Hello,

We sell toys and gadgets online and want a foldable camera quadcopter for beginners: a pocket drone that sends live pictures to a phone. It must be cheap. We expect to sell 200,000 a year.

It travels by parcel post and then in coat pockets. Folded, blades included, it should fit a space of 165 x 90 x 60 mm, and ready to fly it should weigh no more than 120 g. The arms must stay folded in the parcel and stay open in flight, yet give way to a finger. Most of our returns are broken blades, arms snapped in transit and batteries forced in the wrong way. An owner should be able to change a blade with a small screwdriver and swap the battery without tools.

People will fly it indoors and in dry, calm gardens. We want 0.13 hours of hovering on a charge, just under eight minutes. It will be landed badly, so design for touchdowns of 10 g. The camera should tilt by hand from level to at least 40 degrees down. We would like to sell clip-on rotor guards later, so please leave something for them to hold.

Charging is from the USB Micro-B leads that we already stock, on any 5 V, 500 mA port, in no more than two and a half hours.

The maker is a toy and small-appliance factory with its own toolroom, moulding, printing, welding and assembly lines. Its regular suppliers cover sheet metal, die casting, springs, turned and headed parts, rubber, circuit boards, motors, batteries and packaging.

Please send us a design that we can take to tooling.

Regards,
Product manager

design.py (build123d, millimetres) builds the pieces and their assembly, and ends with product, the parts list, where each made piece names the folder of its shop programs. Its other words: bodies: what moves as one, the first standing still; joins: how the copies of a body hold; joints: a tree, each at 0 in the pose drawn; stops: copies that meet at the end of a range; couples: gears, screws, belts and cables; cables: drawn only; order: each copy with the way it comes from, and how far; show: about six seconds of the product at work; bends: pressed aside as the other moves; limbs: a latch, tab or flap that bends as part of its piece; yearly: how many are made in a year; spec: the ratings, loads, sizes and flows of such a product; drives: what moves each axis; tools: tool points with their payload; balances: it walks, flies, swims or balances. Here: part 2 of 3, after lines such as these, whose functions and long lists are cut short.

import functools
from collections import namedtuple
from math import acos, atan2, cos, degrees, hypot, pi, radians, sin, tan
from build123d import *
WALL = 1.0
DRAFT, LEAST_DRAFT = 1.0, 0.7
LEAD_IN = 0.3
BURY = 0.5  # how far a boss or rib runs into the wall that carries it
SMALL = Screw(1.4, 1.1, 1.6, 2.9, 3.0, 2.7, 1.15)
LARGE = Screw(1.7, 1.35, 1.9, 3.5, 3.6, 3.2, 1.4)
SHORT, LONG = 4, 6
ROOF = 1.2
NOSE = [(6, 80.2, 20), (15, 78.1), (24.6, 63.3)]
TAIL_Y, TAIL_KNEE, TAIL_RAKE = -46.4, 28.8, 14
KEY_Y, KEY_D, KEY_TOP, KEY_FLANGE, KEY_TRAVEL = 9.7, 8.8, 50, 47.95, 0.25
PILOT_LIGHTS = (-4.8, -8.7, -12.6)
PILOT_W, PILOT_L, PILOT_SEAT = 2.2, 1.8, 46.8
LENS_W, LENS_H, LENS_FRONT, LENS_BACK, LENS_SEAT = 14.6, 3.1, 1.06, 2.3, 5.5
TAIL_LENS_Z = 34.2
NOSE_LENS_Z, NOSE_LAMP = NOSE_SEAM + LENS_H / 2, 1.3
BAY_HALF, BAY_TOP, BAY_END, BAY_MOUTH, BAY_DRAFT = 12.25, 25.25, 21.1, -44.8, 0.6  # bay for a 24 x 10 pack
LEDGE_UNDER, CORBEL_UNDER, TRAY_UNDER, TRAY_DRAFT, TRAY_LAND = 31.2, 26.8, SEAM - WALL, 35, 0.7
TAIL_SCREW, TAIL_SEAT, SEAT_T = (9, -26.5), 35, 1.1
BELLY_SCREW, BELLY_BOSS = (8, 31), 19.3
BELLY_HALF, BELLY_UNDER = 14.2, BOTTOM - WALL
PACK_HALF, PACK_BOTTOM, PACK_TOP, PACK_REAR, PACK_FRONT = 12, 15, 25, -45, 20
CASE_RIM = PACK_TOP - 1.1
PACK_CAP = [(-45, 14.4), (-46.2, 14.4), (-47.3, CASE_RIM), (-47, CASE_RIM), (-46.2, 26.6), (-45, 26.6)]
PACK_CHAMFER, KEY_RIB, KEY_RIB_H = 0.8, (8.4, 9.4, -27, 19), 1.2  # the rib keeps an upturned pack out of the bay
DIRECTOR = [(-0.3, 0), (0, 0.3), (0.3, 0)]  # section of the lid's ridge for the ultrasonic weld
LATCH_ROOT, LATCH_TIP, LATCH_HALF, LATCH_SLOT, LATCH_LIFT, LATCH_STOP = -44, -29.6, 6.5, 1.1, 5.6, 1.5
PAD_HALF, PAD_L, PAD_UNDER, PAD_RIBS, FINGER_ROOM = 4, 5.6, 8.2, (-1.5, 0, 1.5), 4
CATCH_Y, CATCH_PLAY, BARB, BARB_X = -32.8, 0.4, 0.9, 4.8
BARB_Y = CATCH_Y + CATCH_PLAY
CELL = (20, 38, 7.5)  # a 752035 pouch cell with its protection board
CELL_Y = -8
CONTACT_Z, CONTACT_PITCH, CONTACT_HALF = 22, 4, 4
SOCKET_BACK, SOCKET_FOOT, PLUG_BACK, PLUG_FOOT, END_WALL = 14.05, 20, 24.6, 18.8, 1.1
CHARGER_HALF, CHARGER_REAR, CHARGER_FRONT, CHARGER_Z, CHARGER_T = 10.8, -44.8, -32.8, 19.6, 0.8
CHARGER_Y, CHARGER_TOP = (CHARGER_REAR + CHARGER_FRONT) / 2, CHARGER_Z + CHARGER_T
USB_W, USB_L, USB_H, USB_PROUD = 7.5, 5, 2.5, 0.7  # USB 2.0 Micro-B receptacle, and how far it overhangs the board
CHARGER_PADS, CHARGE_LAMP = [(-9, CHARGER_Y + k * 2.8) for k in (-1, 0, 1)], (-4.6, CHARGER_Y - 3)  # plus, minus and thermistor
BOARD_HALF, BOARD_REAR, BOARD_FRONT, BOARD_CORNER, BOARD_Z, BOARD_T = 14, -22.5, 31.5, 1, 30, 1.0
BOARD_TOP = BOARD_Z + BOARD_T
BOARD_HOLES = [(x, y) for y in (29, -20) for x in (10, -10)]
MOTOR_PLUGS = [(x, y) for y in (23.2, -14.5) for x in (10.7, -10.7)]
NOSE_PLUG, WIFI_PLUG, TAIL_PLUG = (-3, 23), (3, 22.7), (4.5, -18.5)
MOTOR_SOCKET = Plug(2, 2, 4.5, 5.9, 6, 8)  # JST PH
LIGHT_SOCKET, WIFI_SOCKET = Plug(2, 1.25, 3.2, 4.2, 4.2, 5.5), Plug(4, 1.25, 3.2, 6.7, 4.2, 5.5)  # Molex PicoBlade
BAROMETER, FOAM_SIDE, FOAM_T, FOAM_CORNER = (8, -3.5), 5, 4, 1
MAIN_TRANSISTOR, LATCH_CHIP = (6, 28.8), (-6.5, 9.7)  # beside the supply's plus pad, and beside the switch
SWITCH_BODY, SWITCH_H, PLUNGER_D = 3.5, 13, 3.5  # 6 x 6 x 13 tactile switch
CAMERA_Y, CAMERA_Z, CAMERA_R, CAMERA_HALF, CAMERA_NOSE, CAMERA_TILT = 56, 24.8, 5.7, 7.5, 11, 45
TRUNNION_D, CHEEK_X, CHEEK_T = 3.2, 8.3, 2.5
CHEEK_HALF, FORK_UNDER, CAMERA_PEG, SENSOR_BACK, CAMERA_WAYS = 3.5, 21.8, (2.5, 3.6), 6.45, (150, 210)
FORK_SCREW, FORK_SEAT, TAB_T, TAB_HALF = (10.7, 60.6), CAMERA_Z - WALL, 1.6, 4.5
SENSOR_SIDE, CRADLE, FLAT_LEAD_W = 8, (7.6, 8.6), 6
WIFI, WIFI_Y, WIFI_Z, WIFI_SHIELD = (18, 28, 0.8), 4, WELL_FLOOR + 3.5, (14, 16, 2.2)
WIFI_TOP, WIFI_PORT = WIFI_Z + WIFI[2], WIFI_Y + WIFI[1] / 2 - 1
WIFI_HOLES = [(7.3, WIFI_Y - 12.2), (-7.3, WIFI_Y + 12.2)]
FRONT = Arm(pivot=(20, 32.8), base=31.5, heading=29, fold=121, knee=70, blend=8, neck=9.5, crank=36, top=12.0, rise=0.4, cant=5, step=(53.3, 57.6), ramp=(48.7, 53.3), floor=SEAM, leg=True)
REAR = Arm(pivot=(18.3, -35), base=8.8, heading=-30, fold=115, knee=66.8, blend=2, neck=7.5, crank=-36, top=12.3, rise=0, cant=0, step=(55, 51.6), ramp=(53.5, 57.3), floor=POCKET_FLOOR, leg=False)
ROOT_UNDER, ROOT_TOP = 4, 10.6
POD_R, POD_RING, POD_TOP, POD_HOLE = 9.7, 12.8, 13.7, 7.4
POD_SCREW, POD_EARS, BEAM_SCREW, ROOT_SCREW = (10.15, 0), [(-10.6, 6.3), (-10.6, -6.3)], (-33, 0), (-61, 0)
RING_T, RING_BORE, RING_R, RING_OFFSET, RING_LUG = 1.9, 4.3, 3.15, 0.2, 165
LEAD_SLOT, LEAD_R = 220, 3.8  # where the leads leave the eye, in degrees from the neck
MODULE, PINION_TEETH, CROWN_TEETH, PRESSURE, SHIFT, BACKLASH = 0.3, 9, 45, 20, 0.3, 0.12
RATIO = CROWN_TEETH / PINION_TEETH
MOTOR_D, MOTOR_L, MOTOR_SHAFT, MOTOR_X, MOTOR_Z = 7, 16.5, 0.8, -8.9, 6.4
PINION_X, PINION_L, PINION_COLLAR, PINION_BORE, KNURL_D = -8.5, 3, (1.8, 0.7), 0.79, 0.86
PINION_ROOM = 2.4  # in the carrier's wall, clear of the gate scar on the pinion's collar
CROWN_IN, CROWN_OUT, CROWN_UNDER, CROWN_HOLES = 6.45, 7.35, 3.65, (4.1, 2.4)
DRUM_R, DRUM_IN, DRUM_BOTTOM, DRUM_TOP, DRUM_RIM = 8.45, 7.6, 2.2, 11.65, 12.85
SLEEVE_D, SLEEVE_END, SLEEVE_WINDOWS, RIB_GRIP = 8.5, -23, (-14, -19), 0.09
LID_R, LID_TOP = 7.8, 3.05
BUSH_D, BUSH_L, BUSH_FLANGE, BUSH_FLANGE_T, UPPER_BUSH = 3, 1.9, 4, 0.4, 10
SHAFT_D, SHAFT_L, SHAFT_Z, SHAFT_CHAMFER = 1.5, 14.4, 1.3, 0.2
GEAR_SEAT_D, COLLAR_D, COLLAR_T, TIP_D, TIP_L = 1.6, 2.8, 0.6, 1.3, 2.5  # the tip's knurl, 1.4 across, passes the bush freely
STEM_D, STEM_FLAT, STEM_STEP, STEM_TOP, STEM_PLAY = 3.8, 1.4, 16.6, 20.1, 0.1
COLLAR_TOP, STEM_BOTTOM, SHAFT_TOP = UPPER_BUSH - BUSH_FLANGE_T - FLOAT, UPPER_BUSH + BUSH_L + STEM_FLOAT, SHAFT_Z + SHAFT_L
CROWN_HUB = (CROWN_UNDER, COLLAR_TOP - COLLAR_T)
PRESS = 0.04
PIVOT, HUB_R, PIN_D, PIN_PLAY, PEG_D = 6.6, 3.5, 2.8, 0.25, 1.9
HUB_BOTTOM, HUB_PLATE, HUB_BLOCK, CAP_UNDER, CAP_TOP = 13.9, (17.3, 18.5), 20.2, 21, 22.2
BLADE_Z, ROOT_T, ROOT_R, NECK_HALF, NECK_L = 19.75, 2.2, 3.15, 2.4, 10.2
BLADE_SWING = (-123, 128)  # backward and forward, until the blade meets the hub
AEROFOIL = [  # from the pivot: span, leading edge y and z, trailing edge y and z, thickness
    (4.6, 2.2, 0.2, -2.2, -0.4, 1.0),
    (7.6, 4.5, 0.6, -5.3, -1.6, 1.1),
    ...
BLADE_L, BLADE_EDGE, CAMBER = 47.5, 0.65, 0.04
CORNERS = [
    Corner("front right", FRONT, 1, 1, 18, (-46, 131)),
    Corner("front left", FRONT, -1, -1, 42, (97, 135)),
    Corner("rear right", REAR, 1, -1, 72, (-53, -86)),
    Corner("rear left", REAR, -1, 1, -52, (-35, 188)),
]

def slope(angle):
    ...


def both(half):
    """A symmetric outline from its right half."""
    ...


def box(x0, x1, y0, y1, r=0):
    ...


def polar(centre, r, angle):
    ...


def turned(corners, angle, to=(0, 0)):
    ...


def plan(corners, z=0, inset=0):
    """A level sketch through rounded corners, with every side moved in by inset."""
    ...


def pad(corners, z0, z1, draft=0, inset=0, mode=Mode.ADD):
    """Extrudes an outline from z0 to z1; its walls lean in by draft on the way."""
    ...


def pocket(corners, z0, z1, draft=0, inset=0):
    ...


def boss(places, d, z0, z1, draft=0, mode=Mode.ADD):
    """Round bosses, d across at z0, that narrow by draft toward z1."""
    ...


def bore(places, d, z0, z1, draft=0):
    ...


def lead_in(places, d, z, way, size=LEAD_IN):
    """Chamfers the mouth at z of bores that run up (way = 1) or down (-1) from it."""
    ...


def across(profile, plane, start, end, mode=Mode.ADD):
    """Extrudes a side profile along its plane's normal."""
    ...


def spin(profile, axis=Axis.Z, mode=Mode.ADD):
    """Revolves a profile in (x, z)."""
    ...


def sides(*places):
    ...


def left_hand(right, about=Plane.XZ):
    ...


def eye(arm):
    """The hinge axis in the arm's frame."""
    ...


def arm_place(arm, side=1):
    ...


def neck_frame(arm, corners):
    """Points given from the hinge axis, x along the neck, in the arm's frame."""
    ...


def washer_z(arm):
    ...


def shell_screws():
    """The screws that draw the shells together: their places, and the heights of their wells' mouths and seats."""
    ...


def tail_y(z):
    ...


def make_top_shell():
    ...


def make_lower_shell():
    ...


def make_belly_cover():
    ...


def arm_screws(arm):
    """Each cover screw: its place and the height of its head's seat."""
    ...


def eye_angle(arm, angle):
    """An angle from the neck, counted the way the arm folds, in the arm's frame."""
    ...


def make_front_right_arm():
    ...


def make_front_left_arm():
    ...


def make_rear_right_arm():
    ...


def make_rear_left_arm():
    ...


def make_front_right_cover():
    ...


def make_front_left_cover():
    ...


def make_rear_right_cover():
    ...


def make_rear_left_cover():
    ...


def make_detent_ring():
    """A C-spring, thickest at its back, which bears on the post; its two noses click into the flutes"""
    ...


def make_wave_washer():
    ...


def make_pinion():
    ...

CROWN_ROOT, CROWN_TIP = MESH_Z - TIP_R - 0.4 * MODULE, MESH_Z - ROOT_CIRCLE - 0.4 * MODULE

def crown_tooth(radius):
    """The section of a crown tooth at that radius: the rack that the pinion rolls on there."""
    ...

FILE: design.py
@functools.cache
def make_crown_gear():
    with BuildPart() as tooth:
        loft([crown_tooth(CROWN_IN), crown_tooth(CROWN_OUT - 0.05)], ruled=True)
    with BuildPart() as gear:
        boss([(0, 0)], 2 * CROWN_OUT, CROWN_UNDER, CROWN_ROOT)
        boss([(0, 0)], 3.6, CROWN_UNDER, CROWN_HUB[1], DRAFT)
        with PolarLocations(0, CROWN_TEETH):
            add(tooth.part)
        with PolarLocations(CROWN_HOLES[0], 4, 45):
            Hole(CROWN_HOLES[1] / 2)
        bore([(0, 0)], GEAR_SEAT_D - PRESS, *CROWN_HUB)
        lead_in([(0, 0)], GEAR_SEAT_D - PRESS, CROWN_HUB[1], -1)
    return gear.part


MOTOR_AXIS = Axis((0, 0, MOTOR_Z), (1, 0, 0))


def motor_bore():
    """The room for motor and pinion: a drafted clearance bore, with three straight ribs that grip the can all along."""
    seat = MOTOR_D / 2 + 0.02
    profile = [(-7, 0), (-7, PINION_ROOM), (MOTOR_X, PINION_ROOM), (MOTOR_X, seat), (SLEEVE_END + 0.4, seat + 0.125), (SLEEVE_END, seat + 0.3)]
    with BuildPart() as room:
        spin([(x, MOTOR_Z + r) for x, r in (*profile, (SLEEVE_END, 0))], MOTOR_AXIS)
        for angle in (30, 150, 270):
            across(turned(box((MOTOR_D - RIB_GRIP) / 2, seat + 0.5, -0.4, 0.4), angle, (0, MOTOR_Z)), Plane.YZ, SLEEVE_END + 0.8, MOTOR_X, Mode.SUBTRACT)
    return room.part


@functools.cache
def make_carrier():
    with BuildPart() as carrier:
        spin([(0, DRUM_BOTTOM), (DRUM_R - 0.04, DRUM_BOTTOM), (DRUM_R, MOTOR_Z), (DRUM_R - 0.06, DRUM_TOP - 0.25), (DRUM_R - 0.3, DRUM_TOP), (POD_HOLE / 2 - 0.1, DRUM_TOP), (POD_HOLE / 2 - 0.1, DRUM_RIM), (0, DRUM_RIM)])
        spin([(x, MOTOR_Z + r) for x, r in ((-6, 0), (-6, SLEEVE_D / 2 - 0.1), (MOTOR_X - 1, SLEEVE_D / 2 - 0.1), (MOTOR_X - 2, SLEEVE_D / 2), (SLEEVE_END, SLEEVE_D / 2), (SLEEVE_END, 0))], MOTOR_AXIS)
        ceiling = DRUM_TOP - 0.8
        spin([(0, 0), (LID_R, 0), (LID_R, LID_TOP), (DRUM_IN, LID_TOP), (DRUM_IN - 0.08, ceiling), (2.4, ceiling), (2.35, UPPER_BUSH), (0, UPPER_BUSH)], mode=Mode.SUBTRACT)
        bore([(0, 0)], BUSH_D - PRESS, UPPER_BUSH, POD_TOP)
        bore([(0, 0)], 5.6, UPPER_BUSH + BUSH_L - 0.15, POD_TOP)  # the bush stands proud of this floor
        add(motor_bore(), mode=Mode.SUBTRACT)
        for x in SLEEVE_WINDOWS:  # cooling windows, toward the vents of arm and cover
            pocket(box(x - 1.7, x + 1.7, -2.1, 2.1, 0.5), MOTOR_Z, POD_TOP)
            for s in (1, -1):
                pocket(box(x - 1.7, x + 1.7, s * 0.9, s * 2.4, 0.5), 0, MOTOR_Z)
    return carrier.part


def make_carrier_lid():
    with BuildPart() as lid:
        r, foot = LID_R + PRESS, LID_TOP - BUSH_L
        spin([(BUSH_D / 2 - PRESS / 2, foot), (2.3, foot), (2.3, DRUM_BOTTOM), (r, DRUM_BOTTOM), (r, LID_TOP - 0.2), (r - 0.1, LID_TOP), (BUSH_D / 2 - PRESS / 2, LID_TOP)])
    return lid.part


def shaft_profile(stock=0):
    """(r, z) from the shaft's lower end: journal, gear seat, collar, journal and tip. stock is left on the faces that are ground."""
    journal, seat, collar, tip, c = SHAFT_D / 2 + stock, GEAR_SEAT_D / 2, COLLAR_D / 2, TIP_D / 2, SHAFT_CHAMFER
    neck = SHAFT_TOP - TIP_L
    profile = [(0, SHAFT_Z), (journal - c, SHAFT_Z), (journal, SHAFT_Z + c), (journal, CROWN_UNDER), (seat, CROWN_UNDER + c), (seat, CROWN_HUB[1]), (collar, CROWN_HUB[1]),
               (collar, COLLAR_TOP + stock), (journal, COLLAR_TOP + stock), (journal, neck - c), (tip, neck), (tip, SHAFT_TOP - c / 2), (tip - c / 2, SHAFT_TOP), (0, SHAFT_TOP)]
    return [(r, z - SHAFT_Z) for r, z in profile]


def make_rotor_shaft():
    with BuildPart() as shaft:
        with BuildSketch(Plane.XZ):
            Polygon(*shaft_profile(), align=None)
        revolve(axis=Axis.Z)
    return shaft.part


def make_rotor_stem():
    with BuildPart() as stem:
        boss([(0, 0)], 5.2, STEM_BOTTOM, HUB_BOTTOM)
        boss([(0, 0)], STEM_D, HUB_BOTTOM, STEM_STEP)
        boss([(0, 0)], STEM_D, STEM_STEP, STEM_TOP, 0.6)
        pocket(box(-3, 3, STEM_FLAT, 3), STEM_STEP, STEM_TOP, -0.6)
        bore([(0, 0)], SHAFT_D - PRESS, STEM_BOTTOM, SHAFT_TOP - TIP_L + 0.1)
        bore([(0, 0)], TIP_D - PRESS, STEM_BOTTOM, SHAFT_TOP)  # its floor stops the press
        bore([(0, 0)], SMALL.pilot, CAP_UNDER - SHORT - 0.5, STEM_TOP)
        lead_in([(0, 0)], SHAFT_D - PRESS, STEM_BOTTOM, 1)
    return stem.part


def make_bush():
    """Flanged sintered bronze bush, 1.5 x 3."""
    with BuildPart() as bush:
        r = SHAFT_D / 2 + 0.02
        spin([(r, -BUSH_L), (BUSH_D / 2 - 0.15, -BUSH_L), (BUSH_D / 2, 0.3 - BUSH_L), (BUSH_D / 2, 0), (BUSH_FLANGE / 2, 0), (BUSH_FLANGE / 2, BUSH_FLANGE_T), (r, BUSH_FLANGE_T)])
    return bush.part


def make_motor():
    """Can and end cap of the 7 x 16 coreless motor; its front face is z = 0."""
    with BuildPart() as motor:
        spin([(0, -MOTOR_L), (MOTOR_D / 2 - 0.2, -MOTOR_L), (MOTOR_D / 2, 0.6 - MOTOR_L), (MOTOR_D / 2, 0, 0.3), (0, 0)])
        bore([(0, 0)], MOTOR_SHAFT + 0.06, 0, 2 - MOTOR_L)
    return motor.part


def make_motor_shaft():
    end = PINION_X + PINION_L - MOTOR_X
    with BuildPart() as shaft:
        boss([(0, 0)], MOTOR_SHAFT, 2.05 - MOTOR_L, end)
        for angle in range(0, 360, 45):  # knurl under the pinion
            pad(turned([(0.36, -0.08), (KNURL_D / 2, 0), (0.36, 0.08)], angle), end - 2.4, end - 0.5)
    return shaft.part


# ---------------------------------------------------------------- rotor
HUB_PINS = [(PIVOT, 0), (-PIVOT, 0)]


def hub_outline(inset=0):
    r = HUB_R - inset
    return box(-PIVOT - r, PIVOT + r, -r, r, r)


def make_hub():
    with BuildPart() as hub:
        pad(hub_outline(), *HUB_PLATE)
        boss([(0, 0)], 6.4, HUB_PLATE[0], HUB_BOTTOM, DRAFT)
        boss([(0, 0)], 5.3, HUB_PLATE[1], HUB_BLOCK)
        boss(HUB_PINS, PIN_D, HUB_PLATE[1], CAP_UNDER)
        boss(HUB_PINS, PEG_D - 0.1, CAP_UNDER, CAP_TOP - 0.4)
        boss(HUB_PINS, PEG_D - 0.1, CAP_TOP - 0.4, CAP_TOP - 0.2, 40)
        r = (STEM_D + STEM_PLAY) / 2
        spin([(0, HUB_BOTTOM), (r + 0.3, HUB_BOTTOM), (r, HUB_BOTTOM + 0.3), (r, HUB_BLOCK), (0, HUB_BLOCK)], mode=Mode.SUBTRACT)
        pad(box(-1.5, 1.5, STEM_FLAT + STEM_PLAY, 2.1), STEM_STEP + 0.1, HUB_BLOCK)  # keyed to the stem's flat
    return hub.part


def make_hub_cap():
    with BuildPart() as cap:
        pad(hub_outline(), CAP_UNDER, CAP_TOP, 5)
        with BuildSketch(Plane.XY.offset(CAP_TOP)):  # sunk fields between the rim, the rings, their spokes and the spine
            add(plan(hub_outline(0.8)))
            Circle(2.3, mode=Mode.SUBTRACT)
            with Locations(*HUB_PINS):
                Circle(1.8, mode=Mode.SUBTRACT)
                for spoke in (0, 90):
                    Rectangle(2 * HUB_R, 0.7, rotation=spoke, mode=Mode.SUBTRACT)
            Rectangle(2 * PIVOT, 1.6, mode=Mode.SUBTRACT)
        extrude(amount=-0.4, mode=Mode.SUBTRACT)
        boss([(0, 0)], 4.8, HUB_BLOCK, CAP_UNDER)
        bore([(0, 0)], SMALL.recess, CAP_UNDER, CAP_TOP)
        bore([(0, 0)], SMALL.clear, HUB_BLOCK, CAP_TOP)
        bore(HUB_PINS, PEG_D, CAP_UNDER, CAP_TOP)
    return cap.part


def aerofoil(row, lift=0):
    """Trailing edge, middle and leading edge of a blade section's camber line, as (y, z)."""
    _, lead_y, lead_z, trail_y, trail_z, thick = row
    middle = (lead_z + trail_z) / 2 + CAMBER * (lead_y - trail_y)
    return [(trail_y, trail_z + lift * BLADE_EDGE), ((lead_y + trail_y) / 2, middle + lift * thick), (lead_y, lead_z + lift * BLADE_EDGE)]


@functools.cache
def make_blade_a():
    """The blade that turns anticlockwise, about its pivot."""
    sections = []
    for row in AEROFOIL:
        upper, lower = ([(row[0], y, z) for y, z in aerofoil(row, lift)] for lift in (0.5, -0.5))
        sections.append(Face(Wire([Edge.make_spline(upper), Edge.make_line(upper[2], lower[2]), Edge.make_spline(lower[::-1]), Edge.make_line(lower[0], upper[0])])))
    with BuildPart() as blade:
        loft(sections)
        pocket([(BLADE_L - 2.2, 5), (BLADE_L - 0.4, 2.7, 1), (BLADE_L, -2.6, 1), (BLADE_L - 1.8, -5), (BLADE_L + 2, -5), (BLADE_L + 2, 5)], -4, 4)
        boss([(0, 0)], 2 * ROOT_R, -ROOT_T / 2, ROOT_T / 2)
        pad([(0, NECK_HALF), (5, NECK_HALF), (NECK_L, 3.2, 2), (NECK_L, -3, 2), (5, -NECK_HALF), (0, -NECK_HALF)], -ROOT_T / 2, ROOT_T / 2)
        bore([(0, 0)], PIN_D + PIN_PLAY, -ROOT_T, ROOT_T)
        lead_in([(0, 0)], PIN_D + PIN_PLAY, -ROOT_T / 2, 1)
        bore([(NECK_L - 2.6, 0)], 3, ROOT_T / 2, ROOT_T / 2 - 0.4, 20)
    return blade.part


def make_blade_b():
    return left_hand(make_blade_a())


# ---------------------------------------------------------------- key, lenses and board
def make_power_key():
    seat = BOARD_TOP + SWITCH_H
    with BuildPart() as key:
        r, tube = KEY_D / 2, PLUNGER_D / 2 + WALL
        flange, grip = KEY_FLANGE, (PLUNGER_D - PRESS) / 2
        outside = [(r, KEY_TOP, 0.3), (r, flange), (r + 0.9, flange), (r + 0.9, flange - WALL), (tube + 0.1, flange - WALL), (tube, seat - 2.8)]
        inside = [(grip + 0.15, seat - 2.8), (grip, seat - 2.4), (grip, seat), (1.35, seat), (1.3, KEY_TOP - 1.3), (0, KEY_TOP - 1.3)]
        spin([(0, KEY_TOP), *outside, *inside])
        spin([(2.6, KEY_TOP), (3.1, KEY_TOP), (3.05, KEY_TOP - 0.2), (2.65, KEY_TOP - 0.2)], mode=Mode.SUBTRACT)
    return key.part


def lens_plane(rake, depth):
    return Plane((0, 0, -depth), z_dir=(0, slope(rake), 1))


def lens(rake, lamp, flange):
    """A light strip with its flange and the socket for a 3 mm LED. It shines along +z, and its face leans by rake."""
    half = LENS_H / 2 - 0.05
    with BuildPart() as strip:
        across([(y, z - y * slope(rake)) for y, z, _ in box(*flange, -LENS_BACK, 0)], Plane.YZ, -6.5, 6.5)
        boss([(0, lamp)], 5.3, -1, -2 - LENS_SEAT, 0.6)
        split(bisect_by=lens_plane(rake, LENS_FRONT), keep=Keep.BOTTOM)
        pad(box(0.1 - LENS_W / 2, LENS_W / 2 - 0.1, -half, half, 0.3), 0.2 - LENS_BACK, 1)
        split(bisect_by=lens_plane(rake, 0), keep=Keep.BOTTOM)
        bore([(0, lamp)], 3.1, -2 - LENS_SEAT, -2.8)
    return strip.part


def make_tail_lens():
    return lens(TAIL_RAKE, 0, (-3, 3))


def make_nose_lens():
    return lens(0, NOSE_LAMP, (0.05 - LENS_H / 2, 4.1))


def make_light_guide():
    """Three fingers that lead the board's lights up to the windows"""
    with BuildPart() as guide:
        for y in PILOT_LIGHTS:
            across(box(y - 0.85, y + 0.85, BOARD_TOP + 1.8, PILOT_SEAT + 2.6 + y / 10), Plane.YZ, -1.05, 1.05)
        across(box(PILOT_LIGHTS[-1] - 2, PILOT_LIGHTS[0] + 2, PILOT_SEAT - 2, PILOT_SEAT), Plane.YZ, -1.05, 1.05)
    return guide.part


def make_flight_board():
    with BuildPart() as board:
        pad(box(-BOARD_HALF, BOARD_HALF, BOARD_REAR, BOARD_FRONT, BOARD_CORNER), 0, BOARD_T)
        bore(BOARD_HOLES, SMALL.clear, 0, BOARD_T)
    return board.part


def make_barometer_foam():
    with BuildPart() as foam:
        pad(box(-FOAM_SIDE / 2, FOAM_SIDE / 2, -FOAM_SIDE / 2, FOAM_SIDE / 2, FOAM_CORNER), 0, FOAM_T)
    return foam.part


def make_barometer():
    with BuildPart() as sensor:
        pad(box(-1.25, 1.25, -1, 1, 0.1), 0, 0.95)
    return sensor.part


def make_main_transistor():
    with BuildPart() as transistor:
        pad(box(-1.65, 1.65, -1.65, 1.65, 0.1), 0, 1.05)
    return transistor.part


def make_latch_chip():
    with BuildPart() as chip:
        pad(box(-1.45, 1.45, -1.4, 1.4, 0.1), 0, 1.3)
    return chip.part


def make_switch():
    with BuildPart() as switch:
        pad(box(-3, 3, -3, 3, 0.3), 0, SWITCH_BODY)
        bore([(0, 0)], PLUNGER_D + 0.1, 1.5, SWITCH_BODY)
    return switch.part


def make_switch_plunger():
    with BuildPart() as plunger:
        boss([(0, 0)], PLUNGER_D, 1.5 + KEY_TRAVEL, SWITCH_H)
    return plunger.part


def lead_plug(size):
    """A keyed plug in its upright socket."""
    x, y = size.width / 2, size.length / 2
    with BuildPart() as plug:
        pad(box(-x, x, -y, y), 0, size.socket)
        pad(box(0.6 - x, x - 0.6, 0.3 - y, y - 0.3), size.socket, size.height)
        pocket(box(x - 0.5, x + 1, -0.6, 0.6), 2, size.socket + 1)
    return plug.part


def make_led():
    with BuildPart() as led:
        spin([(0, 0), (1.9, 0), (1.9, 1), (1.5, 1), (1.5, 5.2, 1.45), (0, 5.2)])
        for x in (1.25, -1.25):
            pad(box(x - 0.25, x + 0.25, -0.25, 0.25), -4, 0)
    return led.part


def pack_outline(rear):
    """In plan, with the nose's corners chamfered."""
    return both([(PACK_HALF, rear), (PACK_HALF, PACK_FRONT - PACK_CHAMFER), (PACK_HALF - PACK_CHAMFER, PACK_FRONT)])


def latch_pad():
    return box(-PAD_HALF, PAD_HALF, LATCH_TIP - PAD_L, LATCH_TIP)


def usb_notch(out=0):
    half = USB_W / 2 + 0.4 + out
    return box(PACK_HALF - 1.5, PACK_HALF + 1, CHARGER_Y - half, CHARGER_Y + half)


def nose_chamfer(z, way, size):
    """Chamfers the pack's lower (way = 1) or upper (-1) front edge."""
    across([(PACK_FRONT - size - 0.1, z), (PACK_FRONT + 1, z), (PACK_FRONT + 1, z + way * (size + 1.1))], Plane.YZ, -15, 15, Mode.SUBTRACT)


@functools.cache
def make_battery_case():
    floor = PACK_BOTTOM + WALL
    with BuildPart() as cap:
        across(PACK_CAP, Plane.YZ, -14, 14)
        pad(box(-12.75, 12.75, -50, PACK_REAR), CASE_RIM, PACK_BOTTOM - 1, 0.6, mode=Mode.INTERSECT)
    with BuildPart() as case:
        pad(pack_outline(PACK_REAR - 1), CASE_RIM, PACK_BOTTOM, 0.6)
        nose_chamfer(PACK_BOTTOM, 1, PACK_CHAMFER)
        add(cap.part)
        across([(PACK_REAR, CASE_RIM), *PACK_CAP[3:]], Plane.YZ, -12.75, 12.75)
        pocket(box(WALL - PACK_HALF, PACK_HALF - WALL, PACK_REAR, PACK_FRONT - WALL), CASE_RIM, floor, 0.6)
        pad(box(*KEY_RIB), PACK_BOTTOM, PACK_BOTTOM - KEY_RIB_H, DRAFT)
        # Latch: a tongue cut from the floor, with two barbs, and a hollow, ribbed pad that stands out of the belly
        pocket(box(-LATCH_HALF - LATCH_SLOT, LATCH_HALF + LATCH_SLOT, LATCH_ROOT, LATCH_TIP + LATCH_SLOT), PACK_BOTTOM, floor)
        pad(box(-LATCH_HALF, LATCH_HALF, LATCH_ROOT, LATCH_TIP), PACK_BOTTOM, floor)
        for s in (1, -1):
            across([(BARB_Y, PACK_BOTTOM), (BARB_Y, PACK_BOTTOM - BARB), (BARB_Y + 0.5, PACK_BOTTOM - BARB), (BARB_Y + 2.6, PACK_BOTTOM)], Plane.YZ, s * BARB_X, s * LATCH_HALF)
        pad(latch_pad(), PACK_BOTTOM, PAD_UNDER, 2 * DRAFT)
        pocket(latch_pad(), floor, PAD_UNDER + WALL, 2 * DRAFT, WALL)
        for y in PAD_RIBS:
            y += LATCH_TIP - PAD_L / 2
            pad(box(1 - PAD_HALF, PAD_HALF - 1, y - 0.5, y + 0.5), PAD_UNDER, PAD_UNDER - 0.3, 30)
        # Ribs round the cell and the socket
        for y in (CELL_Y - CELL[1] / 2 - 0.1, CELL_Y + CELL[1] / 2 + 1.1):
            for s in (1, -1):
                pad(box(s * 6.5, s * 11.3, y - 1, y), floor, floor + 3)
        pad(box(-1.5, 1.5, SOCKET_BACK - 1.15, SOCKET_BACK - 0.05), floor, CONTACT_Z + 1, 0.5)
        pad(box(-0.55, 0.55, 13.5, PACK_FRONT - BURY), floor, SOCKET_FOOT, 0.5)
        pocket(box(-CONTACT_HALF - 0.1, CONTACT_HALF + 0.1, PACK_FRONT - 1.5, PACK_FRONT + 1), SOCKET_FOOT, CASE_RIM, -0.5)
        # Ledges and front stops of the charge board, and the notch for its USB socket
        for s in (1, -1):
            for y0, y1 in ((PACK_REAR - BURY, CHARGER_REAR + 1), (CHARGER_FRONT - 1, CHARGER_FRONT + 1.1)):
                pad(box(s * 9, s * 11.3, y0, y1), floor, CHARGER_Z, 0.5)
            pad(box(s * 9.1, s * 11.3, CHARGER_FRONT + 0.1, CHARGER_FRONT + 1.05), CHARGER_Z, CHARGER_TOP - 0.1)
        pocket(usb_notch(), CHARGER_TOP - 0.3, CASE_RIM, -0.5)
    return case.part


def weld_ridge(inset):
    """Ridges under the lid, inset from its edge; they leave out the notches of the two sockets."""
    x, y = PACK_HALF - inset, PACK_FRONT - inset
    for s, rear in ((1, CHARGER_FRONT), (-1, PACK_REAR + 1.5)):
        across([(s * x + u, CASE_RIM - z) for u, z in DIRECTOR], Plane.XZ, -rear, 2 - PACK_FRONT)
        across([(y + u, CASE_RIM - z) for u, z in DIRECTOR], Plane.YZ, s * (CONTACT_HALF + 1.2), s * (PACK_HALF - 2.5))


@functools.cache
def battery_lid(welded):
    """It is moulded with an energy director over the case's rim; the weld melts this, and leaves it as a bead inside the wall."""
    with BuildPart() as lid:
        pad(pack_outline(PACK_REAR + 0.05), CASE_RIM, PACK_TOP, DRAFT)
        nose_chamfer(PACK_TOP, -1, 0.5)
        pad(box(1.1 - PACK_HALF, PACK_HALF - 1.1, PACK_REAR + 0.15, PACK_REAR + 1.35), CASE_RIM - 1, CASE_RIM)
        for s in (1, -1):
            for y0, y1 in ((CHARGER_FRONT - 1, -30), (15, PACK_FRONT - 1.1)):
                pad(box(s * (PACK_HALF - 2.1), s * (PACK_HALF - 1.1), y0, y1), CASE_RIM - 1, CASE_RIM)
            for y in (PACK_REAR + 0.15, CHARGER_FRONT - 1.2):  # feet that hold the charge board down
                pad(box(s * 6.9, s * 8.4, y, y + 1.2), CASE_RIM, CHARGER_TOP, 0.5)
        pad(box(-3, 3, LATCH_TIP - 1.4, LATCH_TIP), CASE_RIM, PACK_BOTTOM + WALL + LATCH_STOP, DRAFT)  # stops the latch before it yields
        bore([CHARGE_LAMP], 1.5, CASE_RIM, PACK_TOP)
        weld_ridge(WALL + 0.35 if welded else WALL / 2)
    return lid.part


def make_battery_lid():
    return battery_lid(welded=True)


def make_charge_board():
    with BuildPart() as board:
        pad(box(-CHARGER_HALF, CHARGER_HALF, CHARGER_REAR, CHARGER_FRONT, BOARD_CORNER), 0, CHARGER_T)
    return board.part


def make_usb_socket():
    """Its mouth looks along +x from x = 0."""
    with BuildPart() as socket:
        shell = both([(USB_W / 2 - 1, 0), (USB_W / 2, 1), (USB_W / 2, USB_H)])
        across(shell, Plane.YZ, -USB_L, 0)
        across(both([(2.6, 0.3), (3.45, 1.1), (3.45, 2.15)]), Plane.YZ, -3.5, 0, Mode.SUBTRACT)
        pad(box(-3.5, -0.8, -2.5, 2.5), 1.3, 1.9)
    return socket.part


def make_cell():
    with BuildPart() as cell:
        Box(*CELL, align=(Align.CENTER, Align.CENTER, Align.MIN))
        fillet(cell.edges().filter_by(Axis.Y), 1.5)
    return cell.part


def make_battery_socket():
    with BuildPart() as socket:
        pad(box(-5, 5, SOCKET_BACK, PACK_FRONT - 1.1), SOCKET_FOOT, CASE_RIM)
        pad(box(-CONTACT_HALF, CONTACT_HALF, SOCKET_BACK, PACK_FRONT), SOCKET_FOOT, CASE_RIM)
        for x in (CONTACT_PITCH / 2, -CONTACT_PITCH / 2):
            pocket(box(x - 0.32, x + 0.32, 15.2, PACK_FRONT), CONTACT_Z - 1.3, CONTACT_Z + 1.3)
    return socket.part

def make_battery_plug():
    with BuildPart() as plug:
        pad(box(-CONTACT_HALF, CONTACT_HALF, PACK_FRONT, PLUG_BACK), PLUG_FOOT, BAY_TOP)
        for y in (PACK_FRONT, BAY_END + END_WALL + 0.05):  # flanges before and behind the bay's end wall
            pad(box(-5.5, 5.5, y, y + BAY_END - PACK_FRONT - 0.05), PLUG_FOOT, BAY_TOP)
        for x in (CONTACT_PITCH / 2, -CONTACT_PITCH / 2):
            pad(box(x - 0.3, x + 0.3, 15.6, PACK_FRONT), CONTACT_Z - 1.2, CONTACT_Z + 1.2)
    return plug.part


# ---------------------------------------------------------------- camera
def camera_outline():
    return [(-CAMERA_R, CAMERA_R, CAMERA_R), (CAMERA_NOSE, CAMERA_R, 1.5), (CAMERA_NOSE, -CAMERA_R, 1.5), (-CAMERA_R, -CAMERA_R, CAMERA_R)]


@functools.cache
def make_camera_half():
    """Half the housing: it looks along +x, and its trunnion is the z axis. Two of them make the whole."""
    reach = (TRAY_UNDER - CAMERA_Z - TAB_T / 2 * cos(radians(CAMERA_TILT))) / sin(radians(CAMERA_TILT))
    side, way = SENSOR_SIDE / 2, FLAT_LEAD_W / 2 + 0.3
    with BuildPart() as half:
        pad(camera_outline(), 0, CAMERA_HALF, DRAFT)
        pad(box(-reach, -CAMERA_R + BURY, -TAB_T / 2, TAB_T / 2), 0, TAB_HALF, 0.5)  # tab that stops the tilt
        pocket(camera_outline(), 0, CAMERA_HALF - ROOF, DRAFT, ROOF)
        boss([(0, 0)], TRUNNION_D, CAMERA_HALF, CHEEK_X + CHEEK_T - LEAD_IN)
        boss([(0, 0)], TRUNNION_D, CHEEK_X + CHEEK_T - LEAD_IN, CHEEK_X + CHEEK_T, 45)
        pad(box(SENSOR_BACK - 1.05, SENSOR_BACK - 0.05, -5.1, 5.1), way, CAMERA_HALF - BURY, -0.5)  # rib behind the sensor
        pad(box(*CRADLE, -5.1, 5.1), 0, CAMERA_HALF - BURY, -0.5)  # cradle: the two halves close on the sensor's flat sides, and keep it level
        pocket(box(CRADLE[0] - 0.2, CRADLE[1] + 0.2, -side - 0.05, side + 0.05), side, 0, -0.5)
        for s in (1, -1):  # blocks with the peg and its hole
            pad(box(0.9, 4.1, s * 2, s * 5.1), 0, CAMERA_HALF - BURY, -LEAST_DRAFT)
        boss([CAMERA_PEG], 1.2, -1.5, 0)
        bore([(CAMERA_PEG[0], -CAMERA_PEG[1])], 1.25, 0, 4)
        with Locations((CAMERA_NOSE, 0, 0)):
            Cylinder(3.05, 4, rotation=(0, 90, 0), mode=Mode.SUBTRACT)
        for angle in CAMERA_WAYS:  # ways for the lead
            pocket(turned(box(4, 6.2, -0.7, 0.7), angle), way, 0, -0.5)
    return half.part


def make_camera_module():
    with BuildPart() as module:
        side = SENSOR_SIDE / 2
        pad(box(-side, side, -side, side), SENSOR_BACK, CAMERA_NOSE - 1.3)
        boss([(0, 0)], 6, CAMERA_NOSE - 1.3, CAMERA_NOSE + 0.8)
        bore([(0, 0)], 3.6, CAMERA_NOSE + 0.8, CAMERA_NOSE + 0.2, 55)
    return module.part


def make_friction_ring():
    with BuildPart() as ring:
        Torus(2, 0.5)
    return ring.part


def make_wifi_module():
    """Its shield faces down, to the vents; the socket of the flat lead and the root of its own lead are on top."""
    x, y, port = WIFI[0] / 2, WIFI[1] / 2, WIFI_PORT - WIFI_Y
    with BuildPart() as module:
        pad(box(-x, x, -y, y, 1), 0, WIFI[2])
        Box(*WIFI_SHIELD, align=(Align.CENTER, Align.CENTER, Align.MAX))
        for x0, x1 in ((-5.8, 5.8), (6.3, 8.3)):
            pad(box(x0, x1, port - 3.5, port), WIFI[2], WIFI[2] + 1.4)
        bore([(x, y - WIFI_Y) for x, y in WIFI_HOLES], SMALL.clear, 0, WIFI[2])
    return module.part


def screw(size, length):
    """Pan-head screw for plastics, cross recess PH00."""
    r, head = size.d / 2, size.head_d / 2
    with BuildPart() as part:
        spin([(0, -length), (0.15, -length), (r, 0.8 * size.d - length), (r, 0), (head, 0), (head, 0.55 * size.head_h), (0.7 * head, size.head_h), (0, size.head_h)])
        for angle in (0, 90):
            pocket(turned(box(-0.55 * head, 0.55 * head, -0.18, 0.18), angle), 0.45 * size.head_h, size.head_h)
    return part.part


# ---------------------------------------------------------------- assembly
DOWN = Rot(180, 0, 0)
ALONG_ARM = Rot(0, 90, 0)
ARMS = [arm_place(c.arm, c.side) for c in CORNERS]


def heading(c):
    return 90 - c.side * (90 - c.arm.heading)


HUBS = [place * Rot(0, 0, c.hub - heading(c)) for c, place in zip(CORNERS, ARMS)]
BLADES = [[hub * Pos(s * PIVOT, 0, BLADE_Z) * Rot(0, 0, lie - c.hub) for s, lie in zip((1, -1), c.blades)] for c, hub in zip(CORNERS, HUBS)]
RINGS = [place * Pos(eye(c.arm)[0], c.side * eye(c.arm)[1], ROOT_TOP) * Rot(0, 0, c.side * eye_angle(c.arm, RING_LUG)) for c, place in zip(CORNERS, ARMS)]
COVER_SCREWS = [place * Pos(x, c.side * y, seat) * DOWN for c, place in zip(CORNERS, ARMS) for (x, y), seat in arm_screws(c.arm)]
SHELL_SCREWS = [(*p, seat) for places, _, seat in shell_screws() for p in places]
BELLY_SCREWS = [(*p, BELLY_BOSS - SEAT_T) for p in sides(BELLY_SCREW)] + [(*p, BELLY_UNDER) for p in sides(REAR.pivot)]
LIGHT_PLUGS = [NOSE_PLUG, TAIL_PLUG]
MOTORS = [(c.hand, place * Pos(MOTOR_X, 0, MOTOR_Z) * ALONG_ARM) for c, place in zip(CORNERS, ARMS)]
TAIL_LIGHT = Pos(0, tail_y(TAIL_LENS_Z), TAIL_LENS_Z) * Rot(90, 0, 0)
NOSE_LIGHT = Pos(0, NOSE[0][1] - 0.62, NOSE_LENS_Z) * Rot(90, 180, 0)
LEDS = [NOSE_LIGHT * Pos(0, NOSE_LAMP, -3 - LENS_SEAT), TAIL_LIGHT * Pos(0, 0, -3 - LENS_SEAT)]
CAMERA = Pos(0, CAMERA_Y, CAMERA_Z)
SWITCH = Pos(0, KEY_Y, BOARD_TOP)

if __name__ == "__main__":
    ring, carrier, lid, bush = make_detent_ring(), make_carrier(), make_carrier_lid(), make_bush()
    motor, motor_shaft, pinion, gear = make_motor(), make_motor_shaft(), make_pinion(), make_crown_gear()
    shaft, stem, hub, cap = make_rotor_shaft(), make_rotor_stem(), make_hub(), make_hub_cap()
    blade_a, blade_b, camera_half = make_blade_a(), make_blade_b(), make_camera_half()
    washer, friction_ring = make_wave_washer(), make_friction_ring()
    small_screw, large_screw, led = screw(SMALL, SHORT), screw(LARGE, LONG), make_led()
    motor_plug, light_plug, wifi_plug = lead_plug(MOTOR_SOCKET), lead_plug(LIGHT_SOCKET), lead_plug(WIFI_SOCKET)
    assembly = Compound(children=[
        Location() * make_lower_shell(),  # Lower shell-1
        Location() * make_top_shell(),  # Top shell-1
        Location() * make_belly_cover(),  # Belly cover-1
        Pos(0, KEY_Y, 0) * make_power_key(),  # Power key-1
        Location() * make_light_guide(),  # Light guide-1
        TAIL_LIGHT * make_tail_lens(),  # Tail lens-1
        NOSE_LIGHT * make_nose_lens(),  # Nose lens-1
        *[place * led for place in LEDS],  # LED
        Pos(0, 0, BOARD_Z) * make_flight_board(),  # Flight board-1
        SWITCH * make_switch(),  # Switch-1
        SWITCH * make_switch_plunger(),  # Switch plunger-1
        *[Pos(x, y, BOARD_TOP) * motor_plug for x, y in MOTOR_PLUGS],  # Motor plug
        *[Pos(x, y, BOARD_TOP) * light_plug for x, y in LIGHT_PLUGS],  # Lead plug
        Pos(*WIFI_PLUG, BOARD_TOP) * wifi_plug,  # WiFi plug-1
        Pos(*BAROMETER, BOARD_TOP) * make_barometer(),  # Barometer-1
        Pos(*MAIN_TRANSISTOR, BOARD_TOP) * make_main_transistor(),  # Main transistor-1
        Pos(*LATCH_CHIP, BOARD_TOP) * make_latch_chip(),  # Latch chip-1
        Pos(*BAROMETER, BOARD_TOP) * make_barometer_foam(),  # Barometer foam-1
        Location() * make_battery_plug(),  # Battery plug-1
        Location() * make_battery_case(),  # Battery case-1
        Location() * make_battery_lid(),  # Battery lid-1
        Pos(0, CELL_Y, PACK_BOTTOM + WALL) * make_cell(),  # Cell-1
        Location() * make_battery_socket(),  # Battery socket-1
        Pos(0, 0, CHARGER_Z) * make_charge_board(),  # Charge board-1
        Pos(CHARGER_HALF + USB_PROUD, CHARGER_Y, CHARGER_TOP) * make_usb_socket(),  # USB socket-1
        *[CAMERA * Location(Plane((0, 0, 0), (0, 1, 0), (s, 0, 0))) * camera_half for s in (1, -1)],  # Camera half
        CAMERA * Rot(-90, 0, 0) * make_camera_module(),  # Camera module-1
        *[CAMERA * Pos(s * (CAMERA_HALF + CHEEK_X) / 2, 0, 0) * ALONG_ARM * friction_ring for s in (1, -1)],  # Friction ring
        Pos(0, WIFI_Y, WIFI_Z) * make_wifi_module(),  # WiFi module-1
        ARMS[0] * make_front_right_arm(),  # Front right arm-1
        ARMS[1] * make_front_left_arm(),  # Front left arm-1
        ARMS[2] * make_rear_right_arm(),  # Rear right arm-1
        ARMS[3] * make_rear_left_arm(),  # Rear left arm-1
        ARMS[0] * make_front_right_cover(),  # Front right cover-1
        ARMS[1] * make_front_left_cover(),  # Front left cover-1
        ARMS[2] * make_rear_right_cover(),  # Rear right cover-1
        ARMS[3] * make_rear_left_cover(),  # Rear left cover-1
        *[place * ring for place in RINGS],  # Detent ring
        *[Pos(c.side * c.arm.pivot[0], c.arm.pivot[1], washer_z(c.arm)) * washer for c in CORNERS],  # Wave washer
        *[place * carrier for place in ARMS],  # Carrier
        *[place * lid for place in ARMS],  # Carrier lid
        *[place * Pos(0, 0, UPPER_BUSH) * DOWN * bush for place in ARMS],  # Bush
        *[place * Pos(0, 0, LID_TOP) * bush for place in ARMS],  # Bush
        *[place * motor for hand, place in MOTORS if hand > 0],  # Motor A
        *[place * motor for hand, place in MOTORS if hand < 0],  # Motor B
        *[place * motor_shaft for hand, place in MOTORS if hand > 0],  # Motor shaft A
        *[place * motor_shaft for hand, place in MOTORS if hand < 0],  # Motor shaft B
        *[place * Pos(PINION_X, 0, MOTOR_Z) * ALONG_ARM * pinion for place in ARMS],  # Pinion
        *[place * gear for place in ARMS],  # Crown gear
        *[place * Pos(0, 0, SHAFT_Z) * shaft for place in ARMS],  # Rotor shaft
        *[place * stem for place in HUBS],  # Rotor stem
        *[place * hub for place in HUBS],  # Hub
        *[place * cap for place in HUBS],  # Hub cap
        *[place * blade_a for c, pair in zip(CORNERS, BLADES) if c.hand > 0 for place in pair],  # Blade A
        *[place * blade_b for c, pair in zip(CORNERS, BLADES) if c.hand < 0 for place in pair],  # Blade B
        *[place * small_screw for place in COVER_SCREWS],  # Cover screw
        *[place * Pos(0, 0, CAP_UNDER) * small_screw for place in HUBS],  # Hub screw
        *[Pos(x, y, BOARD_TOP) * small_screw for x, y in BOARD_HOLES],  # Board screw
        *[Pos(x, y, WIFI_TOP) * small_screw for x, y in WIFI_HOLES],  # WiFi screw
        *[Pos(x, y, FORK_SEAT) * DOWN * small_screw for x, y in sides(FORK_SCREW)],  # Camera screw
        *[Pos(*place) * DOWN * large_screw for place in SHELL_SCREWS],  # Shell screw
        *[Pos(*place) * DOWN * large_screw for place in BELLY_SCREWS],  # Belly screw
    ])


# ---------------------------------------------------------------- product
def spot(place, x=0, y=0, z=0):
    return [round(v, 3) for v in (place * Pos(x, y, z)).position]


def way(place, x=0, y=0, z=0):
    return [round(v, 5) for v in (place * Pos(x, y, z)).position - place.position]


def moulded(name, material, finish):
    return {"folder": name.lower().replace(" ", "_"), "material": material, "finish": finish}


GREY, BLACK = "#363b42 plastic", "#161616 plastic"
UP, FORWARD, RIGHT = way(Location(), z=1), way(Location(), y=1), way(Location(), x=1)
BELOW, BACKWARD, LEFT = way(Location(), z=-1), way(Location(), y=-1), way(Location(), x=-1)
ARM_PIECES = [f"{c.name.capitalize()} {part}" for part in ("arm", "cover") for c in CORNERS]
MOTOR = {  # seen from the shaft's end, with plus on the first lead; an A motor turns an A rotor, anticlockwise from above
    "A": "coreless motor 716 clockwise, 3.7 V 1.8 A, 55000 rpm, with knurled shaft, red and blue leads",
    "B": "coreless motor 716 anticlockwise, 3.7 V 1.8 A, 55000 rpm, with knurled shaft, white and black leads",
}
TACT = "tactile switch 6 x 6 x 13, 50 mA"

pieces = {
    **{name: moulded(name, "ABS", GREY) for name in ("Lower shell", "Top shell", "Belly cover", "Power key", "Battery case", "Battery lid", "Camera half", *ARM_PIECES)},
    **{name: moulded(name, "PA6", BLACK) for name in ("Carrier", "Carrier lid", "Hub", "Hub cap")},
    **{name: moulded(name, "PP", BLACK) for name in ("Blade A", "Blade B")},
    **{name: moulded(name, "acetal (POM)", BLACK) for name in ("Crown gear", "Rotor stem")},
    **{name: moulded(name, "PC", "#d9d9dc plastic") for name in ("Tail lens", "Nose lens")},
    "Light guide": moulded("Light guide", "PC", "clear"),
    "Pinion": moulded("Pinion", "PA6", "white plastic"),
    "Detent ring": {**moulded("Detent ring", "acetal (POM)", "white plastic"), "flexible": True},
    "Rotor shaft": {"folder": "rotor_shaft", "material": "stainless steel 420", "finish": "stainless steel"},
    "Flight board": {"folder": "flight_board", "material": "FR4", "finish": "#1b3f8f plastic"},
    "Charge board": {"folder": "charge_board", "material": "FR4", "finish": "green plastic"},
    "Barometer foam": {"folder": "barometer_foam", "material": "foam", "finish": "black foam"},
    **{f"Motor {hand}": {"bought": name, "finish": "nickel", "material": "steel", "grams": 2.6} for hand, name in MOTOR.items()},
    **{f"Motor shaft {hand}": {"bought": name, "finish": "steel", "material": "steel", "grams": 0.07} for hand, name in MOTOR.items()},
    "Bush": {"bought": "flanged sintered bronze bush 1.5 x 3 x 2.3, oil-filled", "finish": "bronze", "material": "sintered bronze", "grams": 0.1},
    "Switch": {"bought": TACT, "finish": BLACK, "material": "PA6", "grams": 0.2},
    "Switch plunger": {"bought": TACT, "finish": BLACK, "material": "PA6", "grams": 0.1},
    "Motor plug": {"bought": "keyed 2-pole connector JST PH 2.0 mm, 2 A, socket with plug", "finish": "white plastic", "material": "PA6", "grams": 0.2},
    "Lead plug": {"bought": "keyed 2-pole connector 1.25 mm, 1 A, socket with plug", "finish": "white plastic", "material": "PA6", "grams": 0.08},
    "WiFi plug": {"bought": "keyed 4-pole connector 1.25 mm, 1 A, socket with plug", "finish": "white plastic", "material": "PA6", "grams": 0.13},
    "USB socket": {"bought": "USB Micro-B socket, 5 V 1.8 A", "finish": "nickel", "material": "steel", "grams": 0.2},
    "Barometer": {"bought": "pressure sensor BMP280, 2.5 x 2", "finish": "nickel", "grams": 0.01},
    "Main transistor": {"bought": "P-channel MOSFET 3.3 x 3.3, 20 V 12 A, 10 milliohm at 2.5 V", "finish": BLACK, "grams": 0.03},
    "Latch chip": {"bought": "push-button on/off latch SOT-23-6, 2.7 to 5.5 V, off when first powered", "finish": BLACK, "grams": 0.02},
    "LED": {"bought": "LED 3"},
    "Cell": {"bought": "lithium polymer cell 752035, 3.7 V 500 mAh 25C, with protection board and thermistor", "finish": "aluminium", "grams": 12.3},
    "Battery socket": {"bought": "2-pole blade battery socket, 4 mm pitch, 12 A", "finish": BLACK, "material": "PA6", "grams": 0.4},
    "Battery plug": {"bought": "2-pole blade battery plug, 4 mm pitch, 12 A", "finish": BLACK, "material": "PA6", "grams": 0.5},
    "Camera module": {"bought": "camera module 8 x 8, 2 megapixels, with flat lead 6 wide", "finish": "black glass", "grams": 0.6},
    "WiFi module": {"bought": "2.4 GHz WiFi video module 28 x 18, 3.7 V 0.9 W, with serial port", "finish": "green plastic", "grams": 2},
    "Wave washer": {"bought": "wave washer 6 x 8.4 x 0.07, three waves, 0.9 free, 3 N at 0.6", "finish": "stainless steel", "material": "spring steel", "grams": 0.02, "flexible": True},
    "Friction ring": {"bought": "ORING 3x1"},
    **{name: {"bought": f"TAPPING {SMALL.d}x{SHORT}"} for name in ("Cover screw", "Hub screw", "Board screw", "WiFi screw", "Camera screw")},
    **{name: {"bought": f"TAPPING {LARGE.d}x{LONG}"} for name in ("Shell screw", "Belly screw")},
}


def copies(name, first=1, last=None):
    return [f"{name}-{n}" for n in range(first, (last or first) + 1)]


def put(names, side=None, travel=0):
    return {"put": names, "from": side, "travel": travel} if side else {"put": names}


def group(name, *steps):
    return {"group": name, "steps": list(steps)}


def wire(d, colour, *stations):
    """A lead through (body, point) stations; it leaves and arrives along its first and last stretch."""
    points = [Vector(p) for _, p in stations]
    legs = [b - a for a, b in zip(points, points[1:])]
    ways = [w.normalized() for w in (legs[0], *[a / a.dot(a) + b / b.dot(b) for a, b in zip(legs, legs[1:])], legs[-1])]
    return {"d": d, "finish": f"{colour} plastic", "through": [[body, [round(v, 2) for v in p], [round(v, 3) for v in w]] for (body, _), p, w in zip(stations, points, ways)]}


def fixed(*points):
    return [("body", p) for p in points]


def into(plug, size, pole, side):
    """The last bend of a lead that comes from the nose (side = 1) or the tail (-1), down into its plug; pole counts half pitches toward the nose."""
    x, y, top, r = plug[0], plug[1] + pole * size.pitch / 2, BOARD_TOP + size.height, 3
    rise = 0.5 + (size.poles - 1 - side * pole) * THIN / 2
    return fixed(*[(x, *polar((y + side * r, top + rise), r, 90 + side * angle)) for angle in (0, 45, 90)], (x, y, top))


def motor_lead(c, place, plug, pole):
    """From the motor past the screw bosses, round the post, up through the eye's slot, and in a slack bow to the board."""
    arm, hinge, lane, z = c.arm, eye(c.arm), 1 if c.arm.crank > 0 else -1, 7.2 + 0.35 * pole
    back = MOTOR_X - MOTOR_L
    run = [(back, 1.2 * lane, z - 1), (back - 2, 1.2 * lane, z - 1), (BEAM_SCREW[0], 2.6 * lane, z - 1), (-50, 2.6 * lane, z - 0.4), (ROOT_SCREW[0], 2.6 * lane, z)]
    run.append((*neck_frame(arm, [(arm.neck - 3, 2.6 * lane)])[0], z))
    run += [(*polar(hinge, r, eye_angle(arm, angle)), height) for r, angle, height in ((2.8, 300, z), (2.9, 250, z + 0.3), (LEAD_R, LEAD_SLOT + 5 * pole, 9.6), (LEAD_R + 0.3, LEAD_SLOT + 5 * pole, ROOT_TOP + 0.2))]
    bow = [(14, 38.5, 45), (10, 38.5, 44.5), (9.3, 33, 43.2)] if arm is FRONT else [(14, -37.6, 26.2), (11.3, -35.8, 28.2), (11.6, -31.5, 28.6), (13.4, -27, 32.5), (12.2, -23, 40)]
    stations = [(f"{c.name} arm", spot(place, x, c.side * y, height)) for x, y, height in run] + fixed(*[(c.side * x, y + 0.2 * pole, height - 0.35 * lane * pole) for x, y, height in bow])
    colours = ("red", "blue") if c.hand > 0 else ("white", "black")
    return wire(THIN, colours[pole < 0], *stations, *into(plug, MOTOR_SOCKET, pole, lane))


def light_lead(place, plug, pole, *bow):
    tip = [spot(place, 1.25 * pole, 0, z) for z in (-4, -5)]
    side = 1 if tip[0][0] > 0 else -1
    return wire(THIN, "red" if pole > 0 else "black", *fixed(*tip, *[(x + 0.2 * side, y, z - 0.3 * pole) for x, y, z in bow]), *into(plug, LIGHT_SOCKET, pole, 1))


def half_turn(angle):
    return (angle + 180) % 360 - 180


def swings(c):
    """How far each blade lies from straight."""
    return [half_turn(lie - c.hub - 180 * k) for k, lie in enumerate(c.blades)]


def rotor_pose(c, hub, first, second):
    """Joint values that turn a hub to that angle from its arm, and its blades that far from straight; angles as on the right side."""
    turn = half_turn(heading(c) + c.side * hub - c.hub)
    blades = {f"{c.name} blade {k + 1}": c.side * to - now for k, (to, now) in enumerate(zip((first, second), swings(c)))}
    return {f"{c.name} rotor": c.hand * turn % 360, **blades}


def stowed(c):
    return rotor_pose(c, 90, 90, -90) if c.arm is FRONT else rotor_pose(c, 0, 15, 5)


def merged(poses):
    return {joint: value for pose in poses for joint, value in pose.items()}


FRONTS, REARS = CORNERS[:2], CORNERS[2:]
THIN, THICK, FLAT = 0.6, 1.2, 0.3  # 30 AWG, 22 AWG and the camera's flat lead
# A rotor hovers at 6,500 rpm on 2.3 N mm; at full power it runs 8,300 rpm, and the four lift 1.6 times the weight.
MOTOR_RATED, MOTOR_PEAK, MOTOR_RPM, GEAR_EFFICIENCY = 0.0007, 0.0012, 45000, 0.85  # N m, N m, loaded
BATTERY = ["Battery case-1", "Battery lid-1", "Cell-1", "Battery socket-1", "Charge board-1", "USB socket-1"]
bodies = {"body": ["Lower shell-1"], "battery": BATTERY, "camera": [*copies("Camera half", 1, 2), "Camera module-1", *copies("Friction ring", 1, 2)], "key": ["Power key-1", "Switch plunger-1"]}
joins, joints, stops, couples, bends, drives, arm_groups = [], [], [], [], [], [], []
for n, (c, place, pair) in enumerate(zip(CORNERS, ARMS, BLADES), 1):
    arm, rotor, fold = f"{c.name} arm", f"{c.name} rotor", f"{c.name} fold"
    one = lambda name: f"{name}-{n}"
    shell, cover, screws = f"{c.name.capitalize()} arm-1", f"{c.name.capitalize()} cover-1", copies("Cover screw", 5 * n - 4, 5 * n)
    lower_bush = f"Bush-{n + 4}"
    hand, nth = "A" if c.hand > 0 else "B", 1 if c.arm is FRONT else 2
    blades, can, axle = copies(f"Blade {hand}", 2 * nth - 1, 2 * nth), f"Motor {hand}-{nth}", f"Motor shaft {hand}-{nth}"
    bodies[arm] = [shell, cover, lower_bush, can, *map(one, ("Detent ring", "Carrier", "Carrier lid", "Bush")), *screws]
    bodies[f"{c.name} motor"] = [axle, one("Pinion")]
    bodies[rotor] = [*map(one, ("Crown gear", "Rotor shaft", "Rotor stem", "Hub", "Hub cap", "Hub screw"))]
    for a, b in (("Crown gear", "Rotor shaft"), ("Rotor stem", "Rotor shaft"), ("Bush", "Carrier"), ("Carrier lid", "Carrier")):
        joins.append([one(a), one(b), "press"])
    joins += [[lower_bush, one("Carrier lid"), "press"], [one("Pinion"), axle, "press"], [can, one("Carrier"), "press"]]
    before = merged([stowed(c)] if c.arm is REAR else [stowed(c), *map(stowed, REARS), {f"{r.name} fold": REAR.fold for r in REARS}])
    joints += [
        {"name": fold, "type": "hinge", "on": "body", "moves": arm, "at": [c.side * c.arm.pivot[0], c.arm.pivot[1], c.arm.base + ROOT_UNDER], "axis": BELOW if c.side * c.arm.crank > 0 else UP,
         "range": [0, c.arm.fold], "after": before, "holds_by": [one("Detent ring"), "Lower shell-1"], "lifted": True},
        {"name": rotor, "type": "hinge", "on": arm, "moves": rotor, "at": spot(place, z=MOTOR_Z), "axis": way(place, z=c.hand)},
        {"name": f"{c.name} motor", "type": "hinge", "on": arm, "moves": f"{c.name} motor", "at": spot(place, MOTOR_X, 0, MOTOR_Z), "axis": way(place, x=c.hand)},
    ]
    for k, (blade, at, swing) in enumerate(zip(blades, pair, swings(c)), 1):
        name, ends = f"{c.name} blade {k}", sorted(c.hand * end - swing for end in BLADE_SWING)
        bodies[name] = [blade]
        joints.append({"name": name, "type": "hinge", "on": rotor, "moves": name, "at": spot(at), "axis": UP, "range": ends, "after": {f"{c.name} blade {3 - k}": -swings(c)[2 - k]}, "holds_by": "load"})
        stops += [{"joint": name, "at": end, "between": [blade, one("Hub")]} for end in ends]
    stops += [{"joint": fold, "at": 0, "between": [shell, "Lower shell-1"]}, {"joint": fold, "at": c.arm.fold, "between": [shell, "Top shell-1" if c.arm is FRONT else "Lower shell-1"]}]
    bends += [[one("Detent ring"), "Lower shell-1"], [one("Wave washer"), cover]]
    couples.append({"follows": f"{c.name} motor", "drive": rotor, "ratio": -RATIO, "between": [one("Pinion"), one("Crown gear")]})
    drives.append({"joint": rotor, "by": [can, axle], "rated": MOTOR_RATED * RATIO * GEAR_EFFICIENCY, "peak": MOTOR_PEAK * RATIO * GEAR_EFFICIENCY, "speed": 6 * MOTOR_RPM / RATIO})
    arm_groups += [
        group(f"{c.name} spindle", put([one("Rotor shaft")]), put([one("Crown gear")], BELOW, 10)),
        group(f"{c.name} lid", put([one("Carrier lid")]), put([lower_bush], UP, 5)),
        group(f"{c.name} motor", put([can, axle]), put([one("Pinion")], way(place, x=1), 6)),
        group(f"{c.name} drive", put([one("Carrier")]), put([one("Bush")], BELOW, 12), put([f"@{c.name} spindle"], BELOW, 18), put([f"@{c.name} lid"], BELOW, 6),
              put([f"@{c.name} motor"], way(place, x=-1), 22), put([one("Rotor stem")], UP, 8)),
        group(arm, put([shell]), put([f"@{c.name} drive"], BELOW, 24), put([cover], BELOW, 10), put(screws, BELOW, 8)),
    ]

SOCKETS = [*copies("Motor plug", 1, len(MOTOR_PLUGS)), *copies("Lead plug", 1, len(LIGHT_PLUGS)), "WiFi plug-1"]
joins += [[plug, "Flight board-1", "solder"] for plug in ["Switch-1", "Barometer-1", "Main transistor-1", "Latch chip-1", *SOCKETS]]
joins += [
    ["Power key-1", "Switch plunger-1", "press"],
    ["Barometer foam-1", "Flight board-1", "glue"],
    ["Light guide-1", "Top shell-1", "glue"],
    ["Tail lens-1", "Top shell-1", "glue"],
    ["Nose lens-1", "Top shell-1", "glue"],
    ["LED-1", "Nose lens-1", "glue"],
    ["LED-2", "Tail lens-1", "glue"],
    ["USB socket-1", "Charge board-1", "solder"],
    ["Cell-1", "Battery case-1", "glue"],  # on double-sided tape
    ["Battery lid-1", "Battery case-1", "weld"],  # ultrasonic
    ["Camera half-1", "Camera half-2", "glue"],
]
joints += [
    {"name": "camera tilt", "type": "hinge", "on": "body", "moves": "camera", "at": spot(CAMERA), "axis": LEFT, "range": [0, CAMERA_TILT], "holds_by": ["Friction ring-1", "Lower shell-1"]},
    {"name": "battery", "type": "slide", "on": "body", "moves": "battery", "at": [0, PACK_REAR, CONTACT_Z], "axis": BACKWARD, "range": [0, 70], "comes_out": True, "after": {"latch": LATCH_LIFT}},
    {"name": "key", "type": "slide", "on": "body", "moves": "key", "at": [0, KEY_Y, KEY_TOP], "axis": BELOW, "range": [0, KEY_TRAVEL], "holds_by": ["Switch plunger-1", "Switch-1"]},  # the switch springs back to its own stop
]
stops += [
    {"joint": "camera tilt", "at": 0, "between": ["Camera half-1", "Lower shell-1"]},
    {"joint": "camera tilt", "at": CAMERA_TILT, "between": ["Camera half-1", "Lower shell-1"]},
    {"joint": "battery", "at": 0, "between": ["Battery case-1", "Battery plug-1"]},
    {"joint": "key", "at": KEY_TRAVEL, "between": ["Switch plunger-1", "Switch-1"]},
]
